Subject: Small air gripper for light pick-and-place heads

Hello,

We make pneumatic components, and builders of electronics assembly machines keep asking us for a smaller gripper. Please design a two-finger angular air gripper to pick up connectors and similar small parts. We plan 12,000 a year.

It has to fit a space 24 mm wide and 12 mm thick, air fittings aside, and measure no more than 60 mm from fingertips to sensor ends, leads aside. Open fingers may spread to 30 mm. It rides on a fast arm, so keep it under 30 g with its sensors. The bare fingertips should open to at least 16 mm and close to 8 mm or less.

At 0.5 MPa each finger must close with 0.038 N m about its pivot. Our customers' jaws grip 4 mm beyond the fingertips and carry parts of up to 19 g. Duty is up to 180 cycles a minute, indoors, at up to 60 °C. The supply is filtered air at 0.15 to 0.6 MPa from a 5/2 valve, through two tubes with M3 fittings on one narrow side.

These interfaces exist already:
- The arm has a 7 mm h9 locating spigot, 1.3 mm long, on the gripper's centre line. Two M3 screws, 12 mm apart and 25.5 mm ahead of the spigot's shoulder, hold the gripper through its thickness.
- The jaws take two M2 screws 5 mm apart, the outer one 2.5 mm from the fingertip.
- Two round magnetic sensors, 22 mm long, for 4 mm grooves with 3 mm mouths, report "open" and "gripped" to a 24 V DC controller.

We have lathes, machining centres, presses, grinding, moulding, die casting, heat treatment and an assembly line with its own tooling. Around us are the usual suppliers of extrusions, powder-metal parts, springs, seals, bearings, plating and labels.

Regards,
Product management, handling components

**Design reasoning**

**What 0.038 N m asks of a gripper in a 12 mm space**

The jaws grip 4 mm beyond the tips. With 16 mm fingers that is 20 mm from the pivot, so 0.038 N m gives 1.9 N at each jaw. A 19 g part weighs 0.19 N. Two faces at a friction of 0.2 hold 2 × 0.2 × 1.9 = 0.76 N, four times the weight, which leaves something for the arm's acceleration. The hard part is making that moment from a very small piston.

The mounting screws limit the bore. They stand 6 mm either side of the centre line, so the threads' inner edges are 4.5 mm from it. An 8 mm cylinder with a 9 mm seat for its front cover would leave no wall beside them. A 5 mm cylinder with a 2 mm rod pulls 8.2 N at 0.5 MPa. After about 1 N of seal drag each finger gets 3.6 N and needs a 10.6 mm arm, which puts the outsides of 4 mm fingers 25.2 mm apart. That is too wide.

I take a 6 mm bore and a 7 mm seat, which leaves 1 mm of wall beside the threads. The rod is 1.96 mm. Closing air then pulls with 0.5 × 25.3 = 12.6 N. A 3 mm rod would leave 10.6 N, or 37 N mm a finger on a 7 mm arm, which is short before any friction.

**One piston, two bell cranks**

Both fingers must move together and be driven both ways. A wedge on the rod would be simple, but it pushes one way only, and a return spring would eat into the grip. A link to each finger works both ways but adds two joints a finger inside a narrow slot. I choose bell cranks with forked inner arms and a single 1 mm needle roller across the rod's nose. Each arm is thinned to one side and takes one end of the roller, so both fingers are the same piece, turned half round.

The pivots are 14 mm apart. I estimate 1.2 N of drag from the greased seals, so each finger gets (12.6 − 1.2) / 2 = 5.7 N, or 39.9 N mm. At a friction of 0.12 the pivot takes about 0.7 N mm, and I allow 0.4 for the fork, leaving 38.8 against 38. The margin disappears if the drag reaches about 1.4 N. Opening has more: (14.1 − 1.2) / 2 × 7 = 45 N mm before pivot friction.

The roller moves 7 × tan 15° = 1.88 mm forward to open and 0.61 mm back to close, 2.5 mm in all. The flat tongue on the rod's nose runs between the two arms with 0.06 mm a side, which also keeps the rod from turning. The greatest moment is 0.064 N m, at 0.6 MPa with the fingers open. Even if all of it acted on the arm's 1.3 × 4 mm section, the stress would be 18 MPa.

The fingers are hardened stainless 420. At 24,000 a year a metal injection mould is worthwhile for this shape. It asks for 0.5° of draft and for stock on the sides and jaw faces, which are then ground. The pivot bore is too small to grind after hardening, so it is reamed to 2.03 mm and runs on the 1.98 mm pin with 0.05 mm of play.

**One block for cylinder, pivots and sensors**

The body is aluminium 6061-T6, 20 × 10 × 35.5 mm, sawn from an extrusion and machined. A separate cylinder would need a joint to the finger carrier, so I keep everything in one block. Aluminium also lets the magnet's field through to the sensors.

I would like to extrude the sensor grooves too, but at full length they would cut through a mounting thread and a pivot hole. They are therefore drilled and milled blind, 22.5 mm deep. The two air ports are on the opposite side.

The cylinder is cut to 6.03 mm, because hard anodising closes it by 0.025, and is then polished. The piston goes in from the finger end. Its seal, 6.16 mm across when free, passes the closing port inside a 6.4 mm relief and never rubs on the port's edge.

**Keeping the front cover in**

The brass rod holder is the front cover and has a rod bearing about 5 mm long. Air at 0.6 MPa pushes it out with 0.6 × 35.5 = 21 N. A stainless ring, the holder lock, is pressed in after it. At the loose end of its fit I estimate that friction holds 55 N. That is enough for the air but not for the opening stop, which I estimate may strike with 240 N if a user leaves the throttles open.

So I stake the body over the ring at two places. The lips are 3 mm wide and 0.5 mm thick, and 240 N over 3 mm² is about 80 MPa in shear at each blow; fatigue has yet to be worked out. At the tight end of the fit I estimate 190 MPa in the thin seat wall. Both ends of the fit need testing.

At the rear, a cap with an O-ring sits under a retaining ring, 1.5 mm down, which leaves the recess free for the arm's spigot.

**Piston, stops and sensing**

Piston and rod are one turned piece of non-magnetic stainless 303. A ring magnet is bonded on a step in front of the head. The brass magnet holder stops on its own shoulder, 0.1 mm short of the magnet, so the magnet carries neither the press nor the stop's blows. Opening ends on a urethane bumper against the rod holder. Closing ends on the workpiece, or on the cap's boss, which also keeps the rear port uncovered.

The magnet's middle moves between 11.1 and 13.6 mm from the rear face. The user slides one sensor to the open point and the other to the gripped point, and locks each with its set screw. The leads leave at the rear, and there is no wiring inside.

I buy the roller, magnet, seals, O-rings, retaining ring, sensors and set screws. The rubber pads for the customers' jaws have still to be added.

**Assembly and service**

The piston is built up on the bench with magnet, magnet holder, bumper, seals, rod holder, lock and roller. This cartridge slides in from the finger end, the lock is pressed home and the body staked. The fingers slide in from both sides over the roller, and the pins are pressed in. Cap, retaining ring, label and sensors follow.

The cap's O-ring and the sensors can be changed. The cartridge can't come out once staked, so worn piston or rod seals mean a new gripper.

**Check against the brief**

- Space: met. The body is 20 × 10 mm in 24 × 12, the length 50.6 mm of 60 with the sensors set 3 mm proud of the rear face, and the open fingers spread to 26 mm of 30.
- Mass: met without leads, 23 g with sensors against 30. Two 0.5 m leads would take it over 30 g; the buyer must say if they count, in which case they must be shorter or lighter.
- Fingertip gap: met open, 18.3 mm against 16. Closed, 7.3 mm against 8 isn't sure: 0.17 mm of piston travel uses up the margin, so play and tolerances must be summed.
- Closing moment: to be tested. I calculate 0.0388 N m against 0.038, and the result rests on the seal drag. Above 1.4 N the 7 mm arm must grow.
- Payload of 19 g: to be tested at 0.5 MPa, along with the moment. Bare jaws would miss it at 0.15 MPa, where (3.8 − 1.2) / 2 × 7 / 20 = 0.46 N at each jaw holds only 0.18 N, just under the part's weight. I therefore want to pack two self-adhesive pads of 0.5 mm nitrile rubber and two spares with each gripper, with instructions to stick one on each jaw's gripping face; none of this is in the model yet. The pads take 1 mm off the jaws' opening. At a friction of 0.5 they hold 2 × 0.5 × 0.46 = 0.46 N, over twice the weight. The rubber will wear, and its hold on a moving arm has to be tested with 19 g at 0.15 MPa before release.
- 180 cycles a minute: to be tested, though the port drillings allow it. At 50 mm/s a stroke takes 0.05 s of the 0.17 s available, and the air moves at only 1.8 m/s in the 1 mm port drillings. Wear is to be tested.
- Supply: at 0.15 MPa the air pulls with 3.8 N, which leaves about 2.6 N after drag; starting is to be tested. At 0.6 MPa the air's bending stress in the finger arms stays under 20 MPa; the opening stop's blow on them must be calculated too.
- 60 °C: to be tested, chiefly the lock's fit.
- Spigot, screws, fittings and jaws: met. The recess is 7.015 mm and 1.5 mm deep for a 7 × 1.3 mm spigot, the M3 threads are 12 mm apart and 25.5 mm down, the M2 threads 5 mm apart. Still to be asked of the buyer is whether the arm has room beside its spigot for the sensors, which stand about 3 mm proud there, depending on where each is set, and for their leads.
- Sensors: they fit, 3.9 mm cases in 4 mm grooves. Their hysteresis has to be compared with the 2.5 mm stroke, and separate signals tested.
- 12,000 a year: the processes suit it.

Two further weak spots stay open. Nothing cushions the piston if it closes without a part: the blow on the cap and its ring has to be worked out, and the boss may need a bumper. There is also no spring, so the grip is lost when the air fails; the buyer must say whether that calls for a check valve.

design.py (build123d, millimetres) builds the pieces and their assembly, and ends with product, the parts list, where each made piece names the folder of its shop programs. Its other words: bodies: what moves as one, the first standing still; joins: how the copies of a body hold; joints: a tree, each at 0 in the pose drawn; after: joints that move first; holds_by: the pair that keeps a setting, or hand, or load; flexible: thin and springy; stops: copies that meet at the end of a range; loops: pins that close a linkage; cables: drawn only; order: each copy with the way it comes from, and how far; show: about six seconds of the product at work; stands: false if it is held, hung or bolted down; mounted: what a wall, door or bench holds; set: formed after fitting; comes_out: pulls right out; along: threaded on before the wire is fixed; part_of: the larger machine; yearly: how many are made in a year; spec: the ratings, loads, sizes and flows of such a product; drives: what moves each axis; tools: tool points with their payload; tolerances: datums, sizes and fits that matter, by piece.

FILE: design.py
"""Angular two-finger air gripper, 6 mm bore, double acting, with two auto switches."""
from math import cos, pi, radians, sin, sqrt, tan

from build123d import *


# Body. A size that ends in _AT is measured from the rear face.
BODY_W, BODY_T, BODY_L = 20, 10, 35.5
CORNER_R, EDGE = 0.4, 0.2
BAND_W, BAND_DEPTH, BAND_FLANK = 6.4, 0.2, 0.2
SEAM_W, SEAM_DEPTH = 0.4, 0.1  # fine line that the extrusion carries along the switch side
SLOT_W, SLOT_DEPTH = 4, 7.2
PIVOT_X, PIVOT_H = 7, 4
PIVOT_AT = BODY_L - PIVOT_H
PIN_PRESS = 0.025  # interference of the pivot pins
PIN_HOLE_D, PIN_SINK_D = 2, 2.4
PIN_L, PIN_CHAMFER = 9.8, 0.3
PIN_D, PIN_HEAD_D, PIN_HEAD_L = PIN_HOLE_D - 0.02, PIN_HOLE_D + PIN_PRESS, 2.5  # slips in until its head is pressed
M3, M3_PITCH, M3_SINK_D = 3, 0.5, 3.5
MOUNT_X, MOUNT_AT = 6, 25.5  # M3 x 0.5 mounting threads
WITNESS_D, WITNESS_X, WITNESS_H, WITNESS_DEPTH = 1, 8.8, 1.1, 1.2
DRILL_POINT, LEAD_ANGLE = 118, 30

# Cylinder. Sizes are as cut; half of the hard anodising grows outward and closes each open bore by 0.025.
ANODISE_UM = 25
BORE_D, BORE_LEAD = 6, 0.2
BORE_CUT_D = BORE_D + 0.03  # 6 H8 when anodised and polished
LOCATOR_D, RECESS_DEPTH = 7, 1.5  # the host's 7 h9 locating spigot
RECESS_D = LOCATOR_D + 0.04  # 7.015 when anodised, near the middle of 7 H9
CLIP_GROOVE_D, CLIP_GROOVE_W = RECESS_D + 0.3, 0.5  # for a 7 mm internal retaining ring
CAP_SEAT_AT = 2.8
RELIEF_D, RELIEF_AT = BORE_D + 2 * BORE_LEAD, 15.5  # the piston seal passes the closing port here without touching
SEAT_D, SEAT_AT = 7, 19.5  # H7 and left bare, for the rod holder and its lock; its floor ends the lock's press
UNDERCUT_D, UNDERCUT_W = SEAT_D + 0.2, 1  # the reamer's run-out
ENTRY_D = 7.6  # lets the lock pass between the cheeks, and keeps the roller in endwise
PORTS = {"open": (0.8, 5.5), "close": (-0.8, 17)}  # y and depth of the M3 x 0.5 air ports
PORT_THREAD, PORT_DEPTH, ORIFICE_D = 4, 5, 1

# Grooves for 4 mm round auto switches
GROOVE_D, GROOVE_X, GROOVE_Y, GROOVE_L, MOUTH_W = 4, -7.5, 2.4, 22.5, 3

# Finger
FINGER_L, FINGER_T, FINGER_W = 16, 4, SLOT_W - 0.08
HEEL_R, TIP_R = 1, 0.4
DRAFT, FINGER_STOCK = 0.5, 0.12  # of the moulding: its taper, and the stock on the faces that are ground
FINGER_BORE_D = PIN_HOLE_D + 0.03  # too small to grind after hardening, so it runs with 0.05 of play
M2, M2_PITCH, M2_SINK_D = 2, 0.4, 2.3
JAW_HOLE_END, JAW_HOLE_PITCH = 2.5, 5  # M2 x 0.4 jaw threads
JAW_HOLES = [JAW_HOLE_END + n * JAW_HOLE_PITCH - FINGER_L for n in range(2)]
HUB_L, ARM_L, ARM_T, CROOK_R, RUN_OUT = 4, 8.3, 1.3, 1, 1.2
JAW_FACE_Z = -FINGER_T / 2 - CROOK_R  # the ground inner face runs out in the crook
ROLLER_HOLE_D, ROLLER_D, ROLLER_L = 1.05, 1, 6.8  # DIN 5402-3 needle roller, free in its hole
FORK_W, FORK_ROOT, FORK_LEAD = ROLLER_D + 0.05, 6.6, 0.3

# Swing of each finger from parallel, and the piston's travel that gives it
OPEN_ANGLE, SHUT_ANGLE, POSE_ANGLE = 15, -5, 12
OPEN_TRAVEL, SHUT_TRAVEL, POSE_TRAVEL = (PIVOT_X * tan(radians(a)) for a in (OPEN_ANGLE, SHUT_ANGLE, POSE_ANGLE))

# Piston, measured up from the roller's axis
BREAK = 0.1
ROD_BORE_D = 2  # leaves the closing side the area that the rated grip needs
ROD_D, ROD_LEAD = ROD_BORE_D - 0.04, 0.25
NOSE_L, TONGUE_T, TONGUE_TOP = 1.7, 1.2, 2.8
CROWN, HEAD_D, HEAD_L = 24.5, BORE_D - 0.1, 3.5
SEAL_GROOVE_D, SEAL_GROOVE_W = 3.6, 1.1  # for a 6 x 3.6 x 0.9 pneumatic piston seal
SEAL_W, SEAL_FOOT, SEAL_WAIST, SEAL_BEAD = 0.9, 0.4, 0.35, 0.6
SEAL_GRIP, SEAL_SQUEEZE = 0.02, 0.08  # a side, on the groove's root and in the bore
MAGNET_D, MAGNET_BORE_D, MAGNET_L = 5.6, 4, 2.5
MAGNET_SEAT_D, MAGNET_GAP = MAGNET_BORE_D - 0.06, 0.1  # the magnet is bonded on this step, whose shoulder stops the holder
COLLAR_BORE_D, COLLAR_L, COLLAR_PRESS = 3, 2.5, 0.01  # magnet holder
COLLAR_SEAT_D = COLLAR_BORE_D + COLLAR_PRESS
BUMPER_D, BUMPER_BORE_D, BUMPER_T = 4.5, 1.8, 1  # stretched on the rod
MAGNET_Z = CROWN - HEAD_L - MAGNET_L
SHOULDER_Z = MAGNET_Z - MAGNET_GAP
COLLAR_Z = SHOULDER_Z - COLLAR_L
BUMPER_Z = COLLAR_Z - BUMPER_T

# Rod holder and its lock
GASKET_CORD, GASKET_GROOVE_W = 0.8, 1.1  # static O-rings, squeezed 20%
HOLDER_GASKET_ID, HOLDER_GROOVE_D, HOLDER_GASKET_Z = 5.5, 5.72, 3.3
HOLDER_D, HOLDER_BARREL_L, HOLDER_NOSE_D = SEAT_D - 0.04, 6, RELIEF_D - 0.3
HOLDER_AT = SEAT_AT + HOLDER_BARREL_L
HOLDER_L = round(HOLDER_AT - (PIVOT_AT + OPEN_TRAVEL - BUMPER_Z), 2)  # its end is the opening stop
CUP_D, CUP_L, CUP_HEEL, CUP_LIP, CUP_FLARE, CUP_POCKET_L = 4, 1.6, 0.6, 0.25, 0.07, 1.8  # U-cup rod seal 2 x 4
LOCK_BORE_D, LOCK_L, LOCK_PRESS = 2.2, 2, 0.03  # ground to h5, so that it is tight in the widest H7 seat
LOCK_D = SEAT_D + LOCK_PRESS
STAKE_D, STAKE_DEPTH, STAKE_ANGLE = 8.1, 0.3, 50  # two dents of a forked punch in the slot's floor
STAKE_LIP = 0.3  # their metal lies over the lock and bears the blows of the opening stop

# Cap and its clip
CLIP_GAP, CLIP_TURN, CLIP_LUG_D = 60, 60, 1.6
CLIP_T, CLIP_W, CLIP_EYE_D = 0.4, 0.8, 0.8
CAP_AT = RECESS_DEPTH + CLIP_T
CAP_END_PLAY = 0.1  # lets the clip spring home; air or the piston holds the cap against it
SPIGOT_D, CAP_GASKET_ID, CAP_GROOVE_D = BORE_D - 0.07, 4.5, 4.72
CAP_FLANGE_D, CAP_FLANGE_L = LOCATOR_D - 0.1, CAP_SEAT_AT - CAP_AT - CAP_END_PLAY
CAP_LAND, CAP_BOSS_D = 0.6, 3.5
CAP_GASKET_Z = -(CAP_FLANGE_L + CAP_LAND + GASKET_GROOVE_W / 2)
CAP_PLUG_L = CAP_FLANGE_L + 2 * CAP_LAND + GASKET_GROOVE_W
CAP_L = round(PIVOT_AT + SHUT_TRAVEL - CROWN - CAP_AT, 2)  # its boss is the closing stop

# Auto switch, measured from its screw end
SWITCH_D, SWITCH_L, SWITCH_PROUD, SWITCH_RIB_W, SWITCH_RIB_H, SWITCH_EDGE_R = 3.9, 22, 3, 2.8, 2.4, 0.3
LAMP_W, LAMP_L, LAMP_T, LAMP_R, LAMP_Z = 1.6, 2.8, 0.5, 0.3, 9.3
DIMPLE_W, DIMPLE_L, DIMPLE_DEPTH, DIMPLE_Z = 1.2, 1.8, 0.2, 20.6
SCREW_D, SCREW_PITCH, SCREW_L, SCREW_Z = 2.5, 0.45, 4, 1.9  # ISO 4766 M2.5 x 4
SCREW_POINT_D, SCREW_SLOT_W, SCREW_SLOT_DEPTH = 1.5, 0.4, 0.8
LEAD_D, LEAD_L = 2.9, 16
# The set screw, tightened to 0.05 N m, stands on the groove's floor and lifts the case against the lips.
SCREW_X = GROOVE_X + sqrt(GROOVE_D**2 - SCREW_POINT_D**2) / 2
SWITCH_X = GROOVE_X - (sqrt(GROOVE_D**2 - MOUTH_W**2) - sqrt(SWITCH_D**2 - MOUTH_W**2)) / 2

LABEL_W, LABEL_L, LABEL_T, LABEL_R, LABEL_AT = 5, 18, 0.1, 0.6, 1.4

# Heights above the fingertips
PIVOT_Z = (FINGER_L - TIP_R) * cos(radians(POSE_ANGLE)) + (FINGER_T / 2 - TIP_R) * sin(radians(POSE_ANGLE)) + TIP_R
BODY_Z = PIVOT_Z - PIVOT_H
REAR_Z = BODY_Z + BODY_L
ROLLER_Z = PIVOT_Z - POSE_TRAVEL
SWITCH_Z = REAR_Z + SWITCH_PROUD - SWITCH_L

UPWARD = (Align.CENTER, Align.CENTER, Align.MIN)
DOWNWARD = (Align.CENTER, Align.CENTER, Align.MAX)


def point_length(d):
    """Length of a twist drill's point."""
    return d / 2 / tan(radians(DRILL_POINT / 2))


def lead_length(step):
    """Length of a lead-in cone that widens by step a side."""
    return step / tan(radians(LEAD_ANGLE))


def half_section(outline):
    """The face that is revolved about Z, from (diameter, z) corners."""
    with BuildSketch(Plane.XZ) as section:
        with BuildLine():
            Polyline([(d / 2, z) for d, z in outline], close=True)
        make_face()
    return section.sketch


def gland(outer_d, root_d, middle, width):
    """Corners of an O-ring groove, going up."""
    low, high = middle - width / 2, middle + width / 2
    return [(outer_d, low), (root_d, low), (root_d, high), (outer_d, high)]


def body_section():
    """The extruded profile, with a shallow band along each wide face."""
    with BuildSketch() as section:
        RectangleRounded(BODY_W, BODY_T, CORNER_R)
        with PolarLocations(BODY_T / 2, 2, start_angle=90):
            floor = BAND_W / 2 - BAND_FLANK
            Polygon((0, -BAND_W / 2), (0, BAND_W / 2), (-BAND_DEPTH, floor), (-BAND_DEPTH, -floor), align=None, mode=Mode.SUBTRACT)
    return section.sketch


def seam_section():
    """The fine vee along the switch side, in line with the far groove."""
    with BuildSketch() as seam:
        with Locations((-BODY_W / 2, GROOVE_Y)):
            Polygon((0, -SEAM_W / 2), (SEAM_DEPTH, 0), (0, SEAM_W / 2), align=None)
    return seam.sketch


def body_blank():
    """The body as machined, before it is staked."""
    clip_top, lead = BODY_L - RECESS_DEPTH, lead_length((RELIEF_D - BORE_CUT_D) / 2)
    cap_seat, relief, seat = (BODY_L - at for at in (CAP_SEAT_AT, RELIEF_AT, SEAT_AT))
    wide_faces = [Plane((0, side * BODY_T / 2, 0), x_dir=(-side, 0, 0), z_dir=(0, side, 0)) for side in (-1, 1)]
    port_face = Plane.YZ.offset(BODY_W / 2)
    with BuildPart() as body:
        extrude(body_section(), BODY_L)
        ends = body.faces().sort_by(Axis.Z)
        chamfer(ends[0].edges() + ends[-1].edges(), EDGE)
        extrude(seam_section(), BODY_L, mode=Mode.SUBTRACT)

        # Stepped bore: entry, seat of lock and holder, port relief, cylinder, cap seat, clip groove, recess
        revolve(half_section([
            (0, 0), (ENTRY_D, 0), (ENTRY_D, SLOT_DEPTH),
            (SEAT_D + 2 * BORE_LEAD, SLOT_DEPTH), (SEAT_D, SLOT_DEPTH + lead_length(BORE_LEAD)),
            (SEAT_D, seat - UNDERCUT_W), (UNDERCUT_D, seat - UNDERCUT_W), (UNDERCUT_D, seat),
            (RELIEF_D, seat), (RELIEF_D, relief), (BORE_CUT_D, relief + lead),
            (BORE_CUT_D, cap_seat - lead), (RELIEF_D, cap_seat), (RECESS_D, cap_seat),
            *gland(RECESS_D, CLIP_GROOVE_D, clip_top - CLIP_GROOVE_W / 2, CLIP_GROOVE_W),
            (RECESS_D, BODY_L - EDGE), (RECESS_D + 2 * EDGE, BODY_L), (0, BODY_L),
        ]), Axis.Z, mode=Mode.SUBTRACT)

        # Finger slot
        Box(BODY_W, SLOT_W, SLOT_DEPTH, align=UPWARD, mode=Mode.SUBTRACT)

        # Switch grooves: two blind drillings, opened by round-ended mouths
        with Locations([(GROOVE_X, y, BODY_L - GROOVE_L) for y in (-GROOVE_Y, GROOVE_Y)]):
            Cylinder(GROOVE_D / 2, GROOVE_L, align=UPWARD, mode=Mode.SUBTRACT)
            Cone(0, GROOVE_D / 2, point_length(GROOVE_D), align=DOWNWARD, mode=Mode.SUBTRACT)
        with BuildSketch(Plane.YZ.offset(GROOVE_X)):
            with Locations((-GROOVE_Y, BODY_L), (GROOVE_Y, BODY_L)):
                SlotOverall(2 * GROOVE_L, MOUTH_W, rotation=90)
        extrude(amount=-GROOVE_D, mode=Mode.SUBTRACT)

        # Mounting threads and pivot holes, countersunk on both faces
        with Locations(wide_faces):
            with Locations((-MOUNT_X, BODY_L - MOUNT_AT), (MOUNT_X, BODY_L - MOUNT_AT)):
                CounterSinkHole(M3 / 2, M3_SINK_D / 2, BODY_T, 90)
            with Locations((-PIVOT_X, PIVOT_H), (PIVOT_X, PIVOT_H)):
                CounterSinkHole(PIN_HOLE_D / 2, PIN_SINK_D / 2, BODY_T, 90)
        with Locations(wide_faces[0] * Pos(WITNESS_X, WITNESS_H)):
            Hole(WITNESS_D / 2, WITNESS_DEPTH)

        # Air ports: thread, core hole and a fine drilling into the bore
        core_d = M3 - M3_PITCH
        with Locations([port_face * Pos(y, BODY_L - at) for y, at in PORTS.values()]):
            CounterSinkHole(M3 / 2, M3_SINK_D / 2, PORT_THREAD, 90)
            Hole(core_d / 2, PORT_DEPTH)
            Hole(ORIFICE_D / 2, BODY_W / 2)
            with Locations((0, 0, -PORT_DEPTH)):
                Cone(0, core_d / 2, point_length(core_d), align=DOWNWARD, mode=Mode.SUBTRACT)
    return body.part


def make_body():
    """Origin: middle of the finger end. The seat's mouth is staked over the lock at two places, in line with the slot."""
    dent_floor, lock_face, lip_d = SLOT_DEPTH + STAKE_DEPTH, BODY_L - HOLDER_AT - LOCK_L, SEAT_D - 2 * STAKE_LIP
    dent = half_section([(lip_d, SLOT_DEPTH), (STAKE_D, SLOT_DEPTH), (STAKE_D, dent_floor), (lip_d, dent_floor)])
    lip = half_section([(lip_d, dent_floor), (STAKE_D, dent_floor), (STAKE_D, lock_face), (lip_d, lock_face)])
    with BuildPart() as body:
        add(body_blank())
        for start in PolarLocations(0, 2, -STAKE_ANGLE / 2).locations:
            revolve(start * dent, Axis.Z, STAKE_ANGLE, mode=Mode.SUBTRACT)
            revolve(start * lip, Axis.Z, STAKE_ANGLE)
    return body.part


def arm_relief(length, thickness):
    """Plan of the cut that thins the arm to one side, so that it flanks the rod's tongue."""
    with BuildSketch() as relief:
        with Locations((HUB_L, thickness - FINGER_W / 2)):
            Polygon((0, 0), (length, 0), (length, FINGER_W), (-FINGER_W * tan(radians(DRAFT)), FINGER_W), align=None)
        fillet(relief.vertices().group_by(Axis.Y)[0], CROOK_R / 2)
    return relief.sketch


def finger_blank():
    """The bell crank as moulded, drafted from its flat side, with stock on sides and jaw faces. The arm points to +x, the finger to -z."""
    half, jaw, side = FINGER_T / 2, FINGER_T / 2 + FINGER_STOCK, FINGER_W / 2 + FINGER_STOCK
    vee = (FORK_W + 2 * FORK_LEAD) / sqrt(2)
    with BuildPart() as blank:
        with BuildSketch(Plane.XZ.offset(side)) as outline:
            Polygon((-jaw, half), (-jaw, -FINGER_L), (jaw, -FINGER_L), (jaw, -half), (ARM_L, -half), (ARM_L, half), align=None)
            fillet(outline.vertices().sort_by_distance((-jaw, half, 0))[0], HEEL_R)
            fillet(outline.vertices().sort_by_distance((jaw, -half, 0))[0], CROOK_R)
            fillet(outline.vertices().group_by(Axis.X)[-1] + outline.vertices().group_by(Axis.Y)[0], TIP_R + FINGER_STOCK)
            with Locations((ARM_L, 0)):  # a vee leads the roller into the fork
                RectangleRounded(vee, vee, TIP_R, rotation=45, mode=Mode.SUBTRACT)
        extrude(amount=-2 * side)
        draft(blank.faces().filter_by(Axis.Y, reverse=True), Plane.XZ.offset(FINGER_W / 2 - EDGE), -DRAFT)
        sides = blank.faces().sort_by(Axis.Y)
        chamfer(sides[0].edges() + sides[-1].edges(), EDGE + FINGER_STOCK)

        # The arm keeps its stock, but for the wheel's run-out at its root.
        for length, thickness in ((ARM_L, ARM_T + FINGER_STOCK), (RUN_OUT, ARM_T)):
            extrude(arm_relief(length, thickness), FINGER_T, both=True, mode=Mode.SUBTRACT)
    return blank.part


def make_finger():
    """Origin: middle of the pivot bore."""
    with BuildPart() as finger:
        add(finger_blank())

        # Ground flat and square: both sides, both jaw faces and the arm's inner face
        for side in (-1, 1):
            split(bisect_by=Plane((0, side * FINGER_W / 2, 0), z_dir=(0, -side, 0)))
        split(bisect_by=Plane.YZ.offset(-FINGER_T / 2))
        with Locations((FINGER_T, 0, JAW_FACE_Z)):
            Box(FINGER_T, FINGER_W, FINGER_L, align=DOWNWARD, mode=Mode.SUBTRACT)
        extrude(arm_relief(ARM_L, ARM_T), FINGER_T, both=True, mode=Mode.SUBTRACT)

        # Fork, pivot bore and jaw threads
        with BuildSketch(Plane.XZ):
            with Locations((ARM_L, 0)):
                SlotCenterToCenter(2 * (ARM_L - FORK_ROOT), FORK_W)
        extrude(amount=FINGER_W, mode=Mode.SUBTRACT)
        with Locations([Plane((0, side * FINGER_W / 2, 0), z_dir=(0, side, 0)) for side in (-1, 1)]):
            CounterSinkHole(FINGER_BORE_D / 2, PIN_SINK_D / 2, FINGER_W, 90)
        with Locations([Plane((side * FINGER_T / 2, 0, z), z_dir=(side, 0, 0)) for side in (-1, 1) for z in JAW_HOLES]):
            CounterSinkHole(M2 / 2, M2_SINK_D / 2, FINGER_T, 90)
    return finger.part


def make_pivot_pin():
    """Origin: its middle, the pressed end toward +z."""
    end = PIN_L / 2
    with BuildPart() as pin:
        revolve(half_section([
            (0, -end), (PIN_D - 2 * PIN_CHAMFER, -end), (PIN_D, PIN_CHAMFER - end), (PIN_D, end - PIN_HEAD_L - EDGE),
            (PIN_HEAD_D, end - PIN_HEAD_L), (PIN_HEAD_D, end - PIN_CHAMFER), (PIN_D - 2 * PIN_CHAMFER, end), (0, end),
        ]), Axis.Z)
    return pin.part


def make_piston():
    """Piston and rod in one. Origin: the roller's axis."""
    under_head = CROWN - HEAD_L
    with BuildPart() as piston:
        revolve(half_section([
            (0, -NOSE_L), (ROD_D - 2 * ROD_LEAD, -NOSE_L), (ROD_D, lead_length(ROD_LEAD) - NOSE_L), (ROD_D, COLLAR_Z),
            (COLLAR_SEAT_D - 2 * EDGE, COLLAR_Z), (COLLAR_SEAT_D, COLLAR_Z + lead_length(EDGE)),
            (COLLAR_SEAT_D, SHOULDER_Z), (MAGNET_SEAT_D, SHOULDER_Z), (MAGNET_SEAT_D, under_head),
            (HEAD_D - 2 * EDGE, under_head), (HEAD_D, under_head + EDGE),
            *gland(HEAD_D, SEAL_GROOVE_D, CROWN - HEAD_L / 2, SEAL_GROOVE_W),
            (HEAD_D, CROWN - EDGE), (HEAD_D - 2 * EDGE, CROWN), (0, CROWN),
        ]), Axis.Z)

        # Two flats leave the tongue that carries the roller; their ramps lead the rod seal's lip onto the rod.
        with BuildSketch(Plane.YZ):
            flat, ramp = TONGUE_T / 2, TONGUE_T / 2 + BREAK
            Polygon((flat, -NOSE_L), (ROD_D, -NOSE_L), (ROD_D, TONGUE_TOP + lead_length(ROD_D - ramp)),
                    (ramp, TONGUE_TOP), (flat, TONGUE_TOP), align=None)
            mirror(about=Plane.YZ)
        extrude(amount=ROD_D, both=True, mode=Mode.SUBTRACT)
        with Locations(Plane.XZ):
            Hole(ROLLER_HOLE_D / 2)
    return piston.part


def make_magnet_holder():
    """Pressed up to the piston's shoulder, against which the opening stop also pushes it."""
    with BuildPart() as collar:
        Cylinder(MAGNET_D / 2, COLLAR_L, align=UPWARD)
        Hole(COLLAR_BORE_D / 2)
        rims = collar.edges().filter_by(GeomType.CIRCLE).group_by(SortBy.RADIUS)
        chamfer([*rims[-1], rims[0].sort_by(Axis.Z)[-1]], BREAK)
    return collar.part


def make_bumper():
    with BuildPart() as bumper:
        Cylinder(BUMPER_D / 2, BUMPER_T, align=UPWARD)
        Hole(BUMPER_BORE_D / 2)
    return bumper.part


def make_rod_holder():
    """Front cover and rod bearing. Origin: the face that the lock bears on."""
    with BuildPart() as holder:
        revolve(half_section([
            (CUP_D + 2 * BREAK, 0), (HOLDER_D - 2 * BREAK, 0), (HOLDER_D, BREAK),
            *gland(HOLDER_D, HOLDER_GROOVE_D, HOLDER_GASKET_Z, GASKET_GROOVE_W),
            (HOLDER_D, HOLDER_BARREL_L), (HOLDER_NOSE_D, HOLDER_BARREL_L),
            (HOLDER_NOSE_D, HOLDER_L - lead_length(EDGE)), (HOLDER_NOSE_D - 2 * EDGE, HOLDER_L),
            (ROD_BORE_D + 2 * EDGE, HOLDER_L), (ROD_BORE_D, HOLDER_L - EDGE),
            (ROD_BORE_D, CUP_POCKET_L), (CUP_D, CUP_POCKET_L), (CUP_D, lead_length(BREAK)),
        ]), Axis.Z)
    return holder.part


def make_holder_lock():
    """Pressed ring that keeps the rod holder and the rod seal in. Origin: its outer face."""
    with BuildPart() as lock:
        revolve(half_section([
            (LOCK_BORE_D, 0), (LOCK_D, 0), (LOCK_D, LOCK_L - lead_length(EDGE)), (LOCK_D - 2 * EDGE, LOCK_L),
            (LOCK_BORE_D + 2 * BREAK, LOCK_L), (LOCK_BORE_D, LOCK_L - BREAK),
        ]), Axis.Z)
    return lock.part


def make_cap():
    """Rear cover. Origin: its outer face."""
    with BuildPart() as cap:
        revolve(half_section([
            (0, -CAP_L), (CAP_BOSS_D - 2 * EDGE, -CAP_L), (CAP_BOSS_D, EDGE - CAP_L), (CAP_BOSS_D, -CAP_PLUG_L),
            (SPIGOT_D - 2 * EDGE, -CAP_PLUG_L), (SPIGOT_D, EDGE - CAP_PLUG_L),
            *gland(SPIGOT_D, CAP_GROOVE_D, CAP_GASKET_Z, GASKET_GROOVE_W),
            (SPIGOT_D, -CAP_FLANGE_L), (CAP_FLANGE_D, -CAP_FLANGE_L),
            (CAP_FLANGE_D, -BREAK), (CAP_FLANGE_D - 2 * BREAK, 0), (0, 0),
        ]), Axis.Z)
    return cap.part


def make_label():
    with BuildPart() as label:
        with BuildSketch():
            RectangleRounded(LABEL_W, LABEL_L, LABEL_R)
        extrude(amount=LABEL_T)
    return label.part


def make_clip():
    """Internal retaining ring as it sits in its groove, the gap toward +x."""
    lugs = PolarLocations((RECESS_D - CLIP_LUG_D) / 2 - BREAK, 2, -CLIP_GAP / 2, CLIP_GAP, endpoint=True).locations
    spread = CLIP_GROOVE_D * tan(radians(CLIP_GAP / 2))
    with BuildPart() as clip:
        with BuildSketch():
            Circle(CLIP_GROOVE_D / 2)
            Circle(CLIP_GROOVE_D / 2 - CLIP_W, mode=Mode.SUBTRACT)
            Polygon((0, 0), (CLIP_GROOVE_D, -spread), (CLIP_GROOVE_D, spread), align=None, mode=Mode.SUBTRACT)
            with Locations(lugs):
                Circle(CLIP_LUG_D / 2)
                Circle(CLIP_EYE_D / 2, mode=Mode.SUBTRACT)
        extrude(amount=CLIP_T)
    return clip.part


def make_roller():
    with BuildPart() as roller:
        Cylinder(ROLLER_D / 2, ROLLER_L)
        chamfer(roller.edges().filter_by(GeomType.CIRCLE), BREAK)
    return roller.part


def make_magnet():
    with BuildPart() as magnet:
        Cylinder(MAGNET_D / 2, MAGNET_L, align=UPWARD)
        Hole(MAGNET_BORE_D / 2)
        chamfer(magnet.edges().filter_by(GeomType.CIRCLE), EDGE)
    return magnet.part


def o_ring(bore_d, cord):
    with BuildPart() as ring:
        Torus((bore_d + cord) / 2, cord / 2)
    return ring.part


def make_piston_seal():
    """Low-friction profile, drawn free: a foot in the groove, a thin waist and a round bead on the bore."""
    root, bead = SEAL_GROOVE_D / 2 - SEAL_GRIP, (BORE_D - SEAL_BEAD) / 2 + SEAL_SQUEEZE
    with BuildPart() as seal:
        with BuildSketch(Plane.XZ):
            with Locations((root, 0)):
                RectangleRounded(SEAL_FOOT, SEAL_W, BREAK, align=(Align.MIN, Align.CENTER))
                Rectangle(bead - root, SEAL_WAIST, align=(Align.MIN, Align.CENTER))
            with Locations((bead, 0)):
                Circle(SEAL_BEAD / 2)
        revolve(axis=Axis.Z)
    return seal.part


def make_gasket():
    return o_ring(CAP_GASKET_ID, GASKET_CORD)


def make_holder_gasket():
    return o_ring(HOLDER_GASKET_ID, GASKET_CORD)


def make_rod_seal():
    """U-cup with its lips, drawn free, toward the pressure."""
    inner_lip, outer_lip, middle = ROD_D - 2 * CUP_FLARE, CUP_D + 2 * CUP_FLARE, (ROD_D + CUP_D) / 2
    with BuildPart() as cup:
        revolve(half_section([
            (ROD_BORE_D, 0), (CUP_D, 0), (CUP_D, CUP_HEEL), (outer_lip, CUP_L), (outer_lip - 2 * CUP_LIP, CUP_L),
            (middle, CUP_HEEL), (inner_lip + 2 * CUP_LIP, CUP_L), (inner_lip, CUP_L), (ROD_BORE_D, CUP_HEEL),
        ]), Axis.Z)
    return cup.part


def make_switch():
    """Potted case: a round body with a flat rib toward -x. Origin: its screw end."""
    rib_face = Plane.YZ.offset(-SWITCH_RIB_H)
    with BuildPart() as switch:
        with BuildSketch():
            Circle(SWITCH_D / 2)
            Rectangle(SWITCH_RIB_H, SWITCH_RIB_W, align=(Align.MAX, Align.CENTER))
        extrude(amount=SWITCH_L)
        fillet(switch.faces().sort_by(Axis.Z)[-1].edges(), SWITCH_EDGE_R)
        with BuildSketch(rib_face):
            with Locations((0, LAMP_Z)):
                RectangleRounded(LAMP_W, LAMP_L, LAMP_R)
        extrude(amount=LAMP_T, mode=Mode.SUBTRACT)
        with BuildSketch(rib_face):
            with Locations((0, DIMPLE_Z)):
                RectangleRounded(DIMPLE_W, DIMPLE_L, LAMP_R)
        extrude(amount=DIMPLE_DEPTH, mode=Mode.SUBTRACT)
        with Locations(rib_face * Pos(0, SCREW_Z)):
            Hole(SCREW_D / 2)
    return switch.part


def make_switch_window():
    with BuildPart() as window:
        with BuildSketch(Plane.YZ):
            RectangleRounded(LAMP_W, LAMP_L, LAMP_R)
        extrude(amount=LAMP_T)
    return window.part


def make_switch_screw():
    """Slotted set screw. Origin: its point."""
    with BuildPart() as screw:
        Cylinder(SCREW_D / 2, SCREW_L, align=UPWARD)
        chamfer(screw.edges().filter_by(GeomType.CIRCLE).sort_by(Axis.Z)[0], (SCREW_D - SCREW_POINT_D) / 2)
        chamfer(screw.edges().filter_by(GeomType.CIRCLE).sort_by(Axis.Z)[-1], EDGE)
        with Locations((0, 0, SCREW_L)):
            Box(SCREW_D, SCREW_SLOT_W, SCREW_SLOT_DEPTH, align=DOWNWARD, mode=Mode.SUBTRACT)
    return screw.part


if __name__ == "__main__":
    finger, pivot_pin = make_finger(), make_pivot_pin()
    switch, window, screw = make_switch(), make_switch_window(), make_switch_screw()
    left_finger = Location((-PIVOT_X, 0, PIVOT_Z), (0, POSE_ANGLE, 0))
    grooves = (-GROOVE_Y, GROOVE_Y)
    assembly = Compound(children=[
        Location((0, 0, BODY_Z)) * make_body(),  # Body-1
        left_finger * finger,  # Finger-1
        Rot(0, 0, 180) * left_finger * finger,  # Finger-2
        *[Location((x, 0, PIVOT_Z), (90, 0, 0)) * pivot_pin for x in (-PIVOT_X, PIVOT_X)],  # Pivot pin
        Location((0, 0, ROLLER_Z)) * make_piston(),  # Piston-1
        Location((0, 0, ROLLER_Z), (90, 0, 0)) * make_roller(),  # Needle roller-1
        Location((0, 0, ROLLER_Z + CROWN - HEAD_L / 2)) * make_piston_seal(),  # Piston seal-1
        Location((0, 0, ROLLER_Z + MAGNET_Z)) * make_magnet(),  # Magnet-1
        Location((0, 0, ROLLER_Z + COLLAR_Z)) * make_magnet_holder(),  # Magnet holder-1
        Location((0, 0, ROLLER_Z + BUMPER_Z)) * make_bumper(),  # Bumper-1
        Location((0, 0, REAR_Z - HOLDER_AT)) * make_rod_holder(),  # Rod holder-1
        Location((0, 0, REAR_Z - HOLDER_AT)) * make_rod_seal(),  # Rod seal-1
        Location((0, 0, REAR_Z - HOLDER_AT + HOLDER_GASKET_Z)) * make_holder_gasket(),  # Holder gasket-1
        Location((0, 0, REAR_Z - HOLDER_AT - LOCK_L)) * make_holder_lock(),  # Holder lock-1
        Location((0, 0, REAR_Z - CAP_AT)) * make_cap(),  # Cap-1
        Location((0, 0, REAR_Z - CAP_AT + CAP_GASKET_Z)) * make_gasket(),  # Gasket-1
        Location((0, 0, REAR_Z - CAP_AT), (0, 0, CLIP_TURN)) * make_clip(),  # Clip-1
        *[Location((SWITCH_X, y, SWITCH_Z)) * switch for y in grooves],  # Switch
        *[Location((SWITCH_X - SWITCH_RIB_H, y, SWITCH_Z + LAMP_Z)) * window for y in grooves],  # Switch window
        *[Location((SCREW_X, y, SWITCH_Z + SCREW_Z), (0, -90, 0)) * screw for y in grooves],  # Switch screw
        Location((0, BAND_DEPTH - BODY_T / 2, REAR_Z - LABEL_AT - LABEL_L / 2), (90, 0, 0)) * make_label(),  # Label-1
    ])

STROKE = [SHUT_TRAVEL - POSE_TRAVEL, OPEN_TRAVEL - POSE_TRAVEL]
SWING = [SHUT_ANGLE - POSE_ANGLE, OPEN_ANGLE - POSE_ANGLE]
LEAN_X, LEAN_Z = sin(radians(POSE_ANGLE)), cos(radians(POSE_ANGLE))
# At 0.5 MPa the air pulls with 12.6 N and pushes with 14.1 N; at the least supply, 0.15 MPa, it pulls with 3.8 N.
# The two moving seals press with about 5 N, and 5 N more under pressure; greased (friction 0.12) they drag 1.2 N.
RATED_MPA, MOST_MPA, SEAL_DRAG = 0.5, 0.6, 1.2
OPENING_AREA, CLOSING_AREA = pi / 4 * BORE_D**2, pi / 4 * (BORE_D**2 - ROD_D**2)
RATED_PULL, MOST_PULL = (round(mpa * CLOSING_AREA - SEAL_DRAG, 1) for mpa in (RATED_MPA, MOST_MPA))
MOST_MOMENT = round(MOST_MPA * OPENING_AREA / 2 * PIVOT_X / cos(radians(OPEN_ANGLE)) ** 2 / 1000, 3)
FINGERS = ("left finger", "right finger")
# A loosened switch slides down until its rib meets the mouth's round end, or up and out of the groove.
SWITCHES = {1: -GROOVE_Y, 2: GROOVE_Y}
SWITCH_IN = SWITCH_L - SWITCH_PROUD
SWITCH_TRAVEL = [SWITCH_IN - GROOVE_L + (MOUTH_W - sqrt(MOUTH_W**2 - SWITCH_RIB_W**2)) / 2, SWITCH_IN]
AUTO_SWITCH = "solid-state magnetic sensor D-M9B (auto switch), two-wire, 24 V DC 40 mA, potted with its lead"
UP, DOWN = [0, 0, 1], [0, 0, -1]

product = {
    "name": "Angular air gripper with two auto switches",
    "yearly": 12000,
    "pieces": {
        "Body": {"folder": "body", "material": "aluminium 6061-T6", "finish": "anodised aluminium", "set": True},
        "Finger": {"folder": "finger", "material": "stainless steel 420", "finish": "#7b7a75 steel"},
        "Pivot pin": {"folder": "pivot_pin", "material": "stainless steel 420", "finish": "blackened steel"},
        "Piston": {"folder": "piston", "material": "stainless steel 303", "finish": "stainless steel"},
        "Magnet holder": {"folder": "magnet_holder", "material": "brass C360", "finish": "brass"},
        "Bumper": {"folder": "bumper", "material": "TPU", "finish": "#d8b56a plastic"},
        "Rod holder": {"folder": "rod_holder", "material": "brass C360", "finish": "nickel"},
        "Holder lock": {"folder": "holder_lock", "material": "stainless steel 303", "finish": "stainless steel"},
        "Cap": {"folder": "cap", "material": "aluminium 6061-T6", "finish": "anodised aluminium"},
        "Label": {"folder": "label", "material": "PET", "finish": "#e6e9ee plastic"},
        "Needle roller": {"bought": "needle roller DIN 5402-3 NRB 1 x 6.8, hardened and ground", "material": "bearing steel 100Cr6", "finish": "steel"},
        "Magnet": {"bought": "ring magnet NdFeB 5.6 x 4 x 2.5, axial, nickel plated, made to order", "finish": "nickel", "grams": 0.22},
        "Piston seal": {"bought": "pneumatic piston seal 6 x 3.6 x 0.9, double acting, low-friction profile, NBR", "material": "rubber NBR", "finish": "black rubber"},
        "Gasket": {"bought": "ORING 4.5x0.8", "material": "rubber NBR", "finish": "black rubber"},
        "Holder gasket": {"bought": "ORING 5.5x0.8", "material": "rubber NBR", "finish": "black rubber"},
        "Rod seal": {"bought": "pneumatic U-cup lip seal 2 x 4 x 1.6, NBR", "material": "rubber NBR", "finish": "black rubber"},
        "Clip": {"bought": "internal retaining ring (circlip) 7 x 0.4, stainless", "material": "stainless spring steel 301",
                 "finish": "steel", "flexible": True},
        "Switch": {"bought": AUTO_SWITCH, "material": "PBT-GF30", "finish": "#e4e4e8 plastic", "grams": 0.45,
                   "threads": [{"male": False, "d": SCREW_D, "pitch": SCREW_PITCH,
                                "from": [-SWITCH_RIB_H, 0, SCREW_Z], "to": [SWITCH_D / 2, 0, SCREW_Z]}]},
        "Switch window": {"bought": AUTO_SWITCH, "material": "PC", "finish": "#b9cbe0 plastic"},
        "Switch screw": {"bought": "slotted set screw ISO 4766 M2.5x4, stainless", "material": "stainless steel 304", "finish": "steel",
                         "threads": [{"male": True, "d": SCREW_D, "pitch": SCREW_PITCH, "from": [0, 0, SCREW_L], "to": [0, 0, 0]}]},
    },
    "tolerances": {"Holder lock": {"features": [{"at": [LOCK_D / 2, 0, LOCK_L / 2], "size": "h5"}]}},
    "bodies": {
        "frame": ["Body-1"],
        "piston": ["Piston-1", "Needle roller-1", "Piston seal-1", "Magnet-1", "Magnet holder-1", "Bumper-1"],
        "left finger": ["Finger-1"],
        "right finger": ["Finger-2"],
        **{f"switch {n}": [f"Switch-{n}", f"Switch window-{n}"] for n in SWITCHES},
        **{f"set screw {n}": [f"Switch screw-{n}"] for n in SWITCHES},
    },
    "joins": [
        ["Pivot pin-1", "Body-1", "press"],
        ["Pivot pin-2", "Body-1", "press"],
        ["Holder lock-1", "Body-1", "press"],
        ["Body-1", "Holder lock-1", "stake"],  # once the lock is home, before the fingers go in
        ["Magnet-1", "Piston-1", "glue"],
        ["Magnet holder-1", "Piston-1", "press"],  # a light fit, wetted with the retaining compound that bonds the magnet
        ["Bumper-1", "Piston-1", "press"],
        ["Clip-1", "Body-1", "snap"],
        ["Label-1", "Body-1", "glue"],
        *[[f"Switch window-{n}", f"Switch-{n}", "glue"] for n in SWITCHES],  # potted in by the switch's maker
    ],
    "joints": [
        {"name": "piston", "type": "slide", "on": "frame", "moves": "piston", "at": [0, 0, REAR_Z - SEAT_AT], "axis": DOWN, "range": STROKE},
        {"name": "left finger", "type": "hinge", "on": "frame", "moves": "left finger", "at": [-PIVOT_X, 0, PIVOT_Z], "axis": [0, 1, 0], "range": SWING},
        {"name": "right finger", "type": "hinge", "on": "frame", "moves": "right finger", "at": [PIVOT_X, 0, PIVOT_Z], "axis": [0, -1, 0], "range": SWING},
        *[{"name": f"switch {n}", "type": "slide", "on": "frame", "moves": f"switch {n}", "at": [SWITCH_X, y, SWITCH_Z + SWITCH_IN / 2],
           "axis": UP, "range": SWITCH_TRAVEL, "comes_out": True, "after": {f"set screw {n}": 180},
           "holds_by": [f"Switch screw-{n}", "Body-1"]} for n, y in SWITCHES.items()],
        *[{"name": f"set screw {n}", "type": "screw", "on": f"switch {n}", "moves": f"set screw {n}", "at": [SWITCH_X, y, SWITCH_Z + SCREW_Z],
           "axis": [-1, 0, 0], "pitch": SCREW_PITCH, "range": [0, 3600], "comes_out": True} for n, y in SWITCHES.items()],
    ],
    "loops": [
        {"between": ["left finger", "piston"], "type": "slot", "at": [0, 0, ROLLER_Z], "axis": [0, 1, 0], "along": [LEAN_Z, 0, -LEAN_X]},
        {"between": ["right finger", "piston"], "type": "slot", "at": [0, 0, ROLLER_Z], "axis": [0, 1, 0], "along": [-LEAN_Z, 0, -LEAN_X]},
    ],
    "stops": [
        {"joint": "piston", "at": STROKE[0], "between": ["Piston-1", "Cap-1"]},
        {"joint": "piston", "at": STROKE[1], "between": ["Bumper-1", "Rod holder-1"]},
        *[{"joint": f"switch {n}", "at": SWITCH_TRAVEL[0], "between": [f"Switch-{n}", "Body-1"]} for n in SWITCHES],
        *[{"joint": f"set screw {n}", "at": 0, "between": [f"Switch screw-{n}", "Body-1"]} for n in SWITCHES],
    ],
    "drives": [{"joint": "piston", "by": ["Body-1", "Piston-1"], "rated": RATED_PULL, "peak": MOST_PULL, "speed": 50, "brake": False}],
    "tools": [{"on": "Finger-1", "at": [-PIVOT_X + JAW_HOLES[0] * LEAN_X, 0, PIVOT_Z + JAW_HOLES[0] * LEAN_Z], "payload_kg": 0.019}],
    # Air: 0.15 to 0.6 MPa from the host's 5/2 valve; the rear port opens, the front port closes.
    # One rail: 24 V DC from the host's controller, 40 mA a switch at most. The stop circuit is the host's.
    # Each switch reaches one input by a two-core lead: brown plus, blue minus.
    # The leads run on for 0.5 m to the controller's terminals
    "cables": [
        {"d": LEAD_D, "finish": "#8e9092 plastic",
         "through": [[f"switch {n}", [SWITCH_X, y, SWITCH_Z + SWITCH_L + run], UP] for run in (0, LEAD_L)]}
        for n, y in SWITCHES.items()
    ],
    "order": [
        {"put": ["Body-1"]},
        {"group": "cartridge", "steps": [
            {"put": ["Piston-1"]},
            {"put": ["Magnet-1"], "from": DOWN, "travel": 25},
            {"put": ["Magnet holder-1"], "from": DOWN, "travel": 25},
            {"put": ["Bumper-1"], "from": DOWN, "travel": 25},
            {"put": ["Piston seal-1"], "from": UP, "travel": 5},
            {"group": "holder", "steps": [
                {"put": ["Rod holder-1"]},
                {"put": ["Holder gasket-1"], "from": UP, "travel": 5},
                {"put": ["Rod seal-1"], "from": DOWN, "travel": 5},
            ]},
            {"put": ["@holder"], "from": DOWN, "travel": 25},
            {"put": ["Holder lock-1"], "from": DOWN, "travel": 15},
            {"put": ["Needle roller-1"], "from": [0, -1, 0], "travel": 8},  # grease holds it until it is in the body
        ]},
        {"put": ["@cartridge"], "from": DOWN, "travel": 35},
        {"put": ["Finger-1"], "from": [-LEAN_Z, 0, LEAN_X], "travel": 15},
        {"put": ["Finger-2"], "from": [LEAN_Z, 0, LEAN_X], "travel": 15},
        {"put": ["Pivot pin-1", "Pivot pin-2"], "from": [0, -1, 0], "travel": 12},
        {"group": "cap", "steps": [{"put": ["Cap-1"]}, {"put": ["Gasket-1"], "from": DOWN, "travel": 5}]},
        {"put": ["@cap"], "from": UP, "travel": 10},
        {"put": ["Clip-1"], "from": UP, "travel": 5},
        {"put": ["Label-1"], "from": [0, -1, 0], "travel": 5},
        {"put": ["Switch-1", "Switch window-1"], "from": UP, "travel": 25},
        {"put": ["Switch-2", "Switch window-2"], "from": UP, "travel": 25},
        {"put": ["Switch screw-1", "Switch screw-2"], "from": [-1, 0, 0], "travel": 6},
    ],
    "show": [
        {"move": {"piston": STROKE[1]}, "seconds": 0.6},
        {"move": {"piston": STROKE[0]}, "seconds": 1.2},
        {"move": {"piston": STROKE[0]}, "seconds": 0.8},
        {"move": {"piston": STROKE[1]}, "seconds": 1.2},
        {"move": {"piston": STROKE[0]}, "seconds": 0.6},
        {"move": {"piston": STROKE[1]}, "seconds": 0.6},
        {"move": {"piston": 0}, "seconds": 1},
    ],
    "stands": False,
    "mounted": ["Body-1"],
    "part_of": "pick-and-place robot",
    "spec": {
        "grams": 23,  # 22 g, and about 1 g for the two switches without their leads
        "volts": 24,
        "size": [None, BODY_T, None],
        "mates": [["Body-1", "M3"], ["Finger-1", "M2"], ["Finger-2", "M2"]],
        "loads": [{"in": "Body-1", "bar": 10 * MOST_MPA}, *[{"joint": side, "newton_metres": MOST_MOMENT} for side in FINGERS]],
        # The fingers share the pull: 5.7 N each on a 7 mm arm is 39.9 N mm, and 38.8 after friction in pivot and fork.
        "work": [{"drive": "piston", "by": "fluid", "out": side, "travel": OPEN_ANGLE - SHUT_ANGLE, "newtons": 38,
                  "rated": RATED_PULL / len(FINGERS)} for side in FINGERS],
        "flows": [{"of": "air", "bar": 10 * MOST_MPA, "in": [BODY_W / 2 - 1, y, REAR_Z - at], "out": [BORE_D / 2 - 0.3, y, REAR_Z - at]}
                  for y, at in PORTS.values()],
    },
}
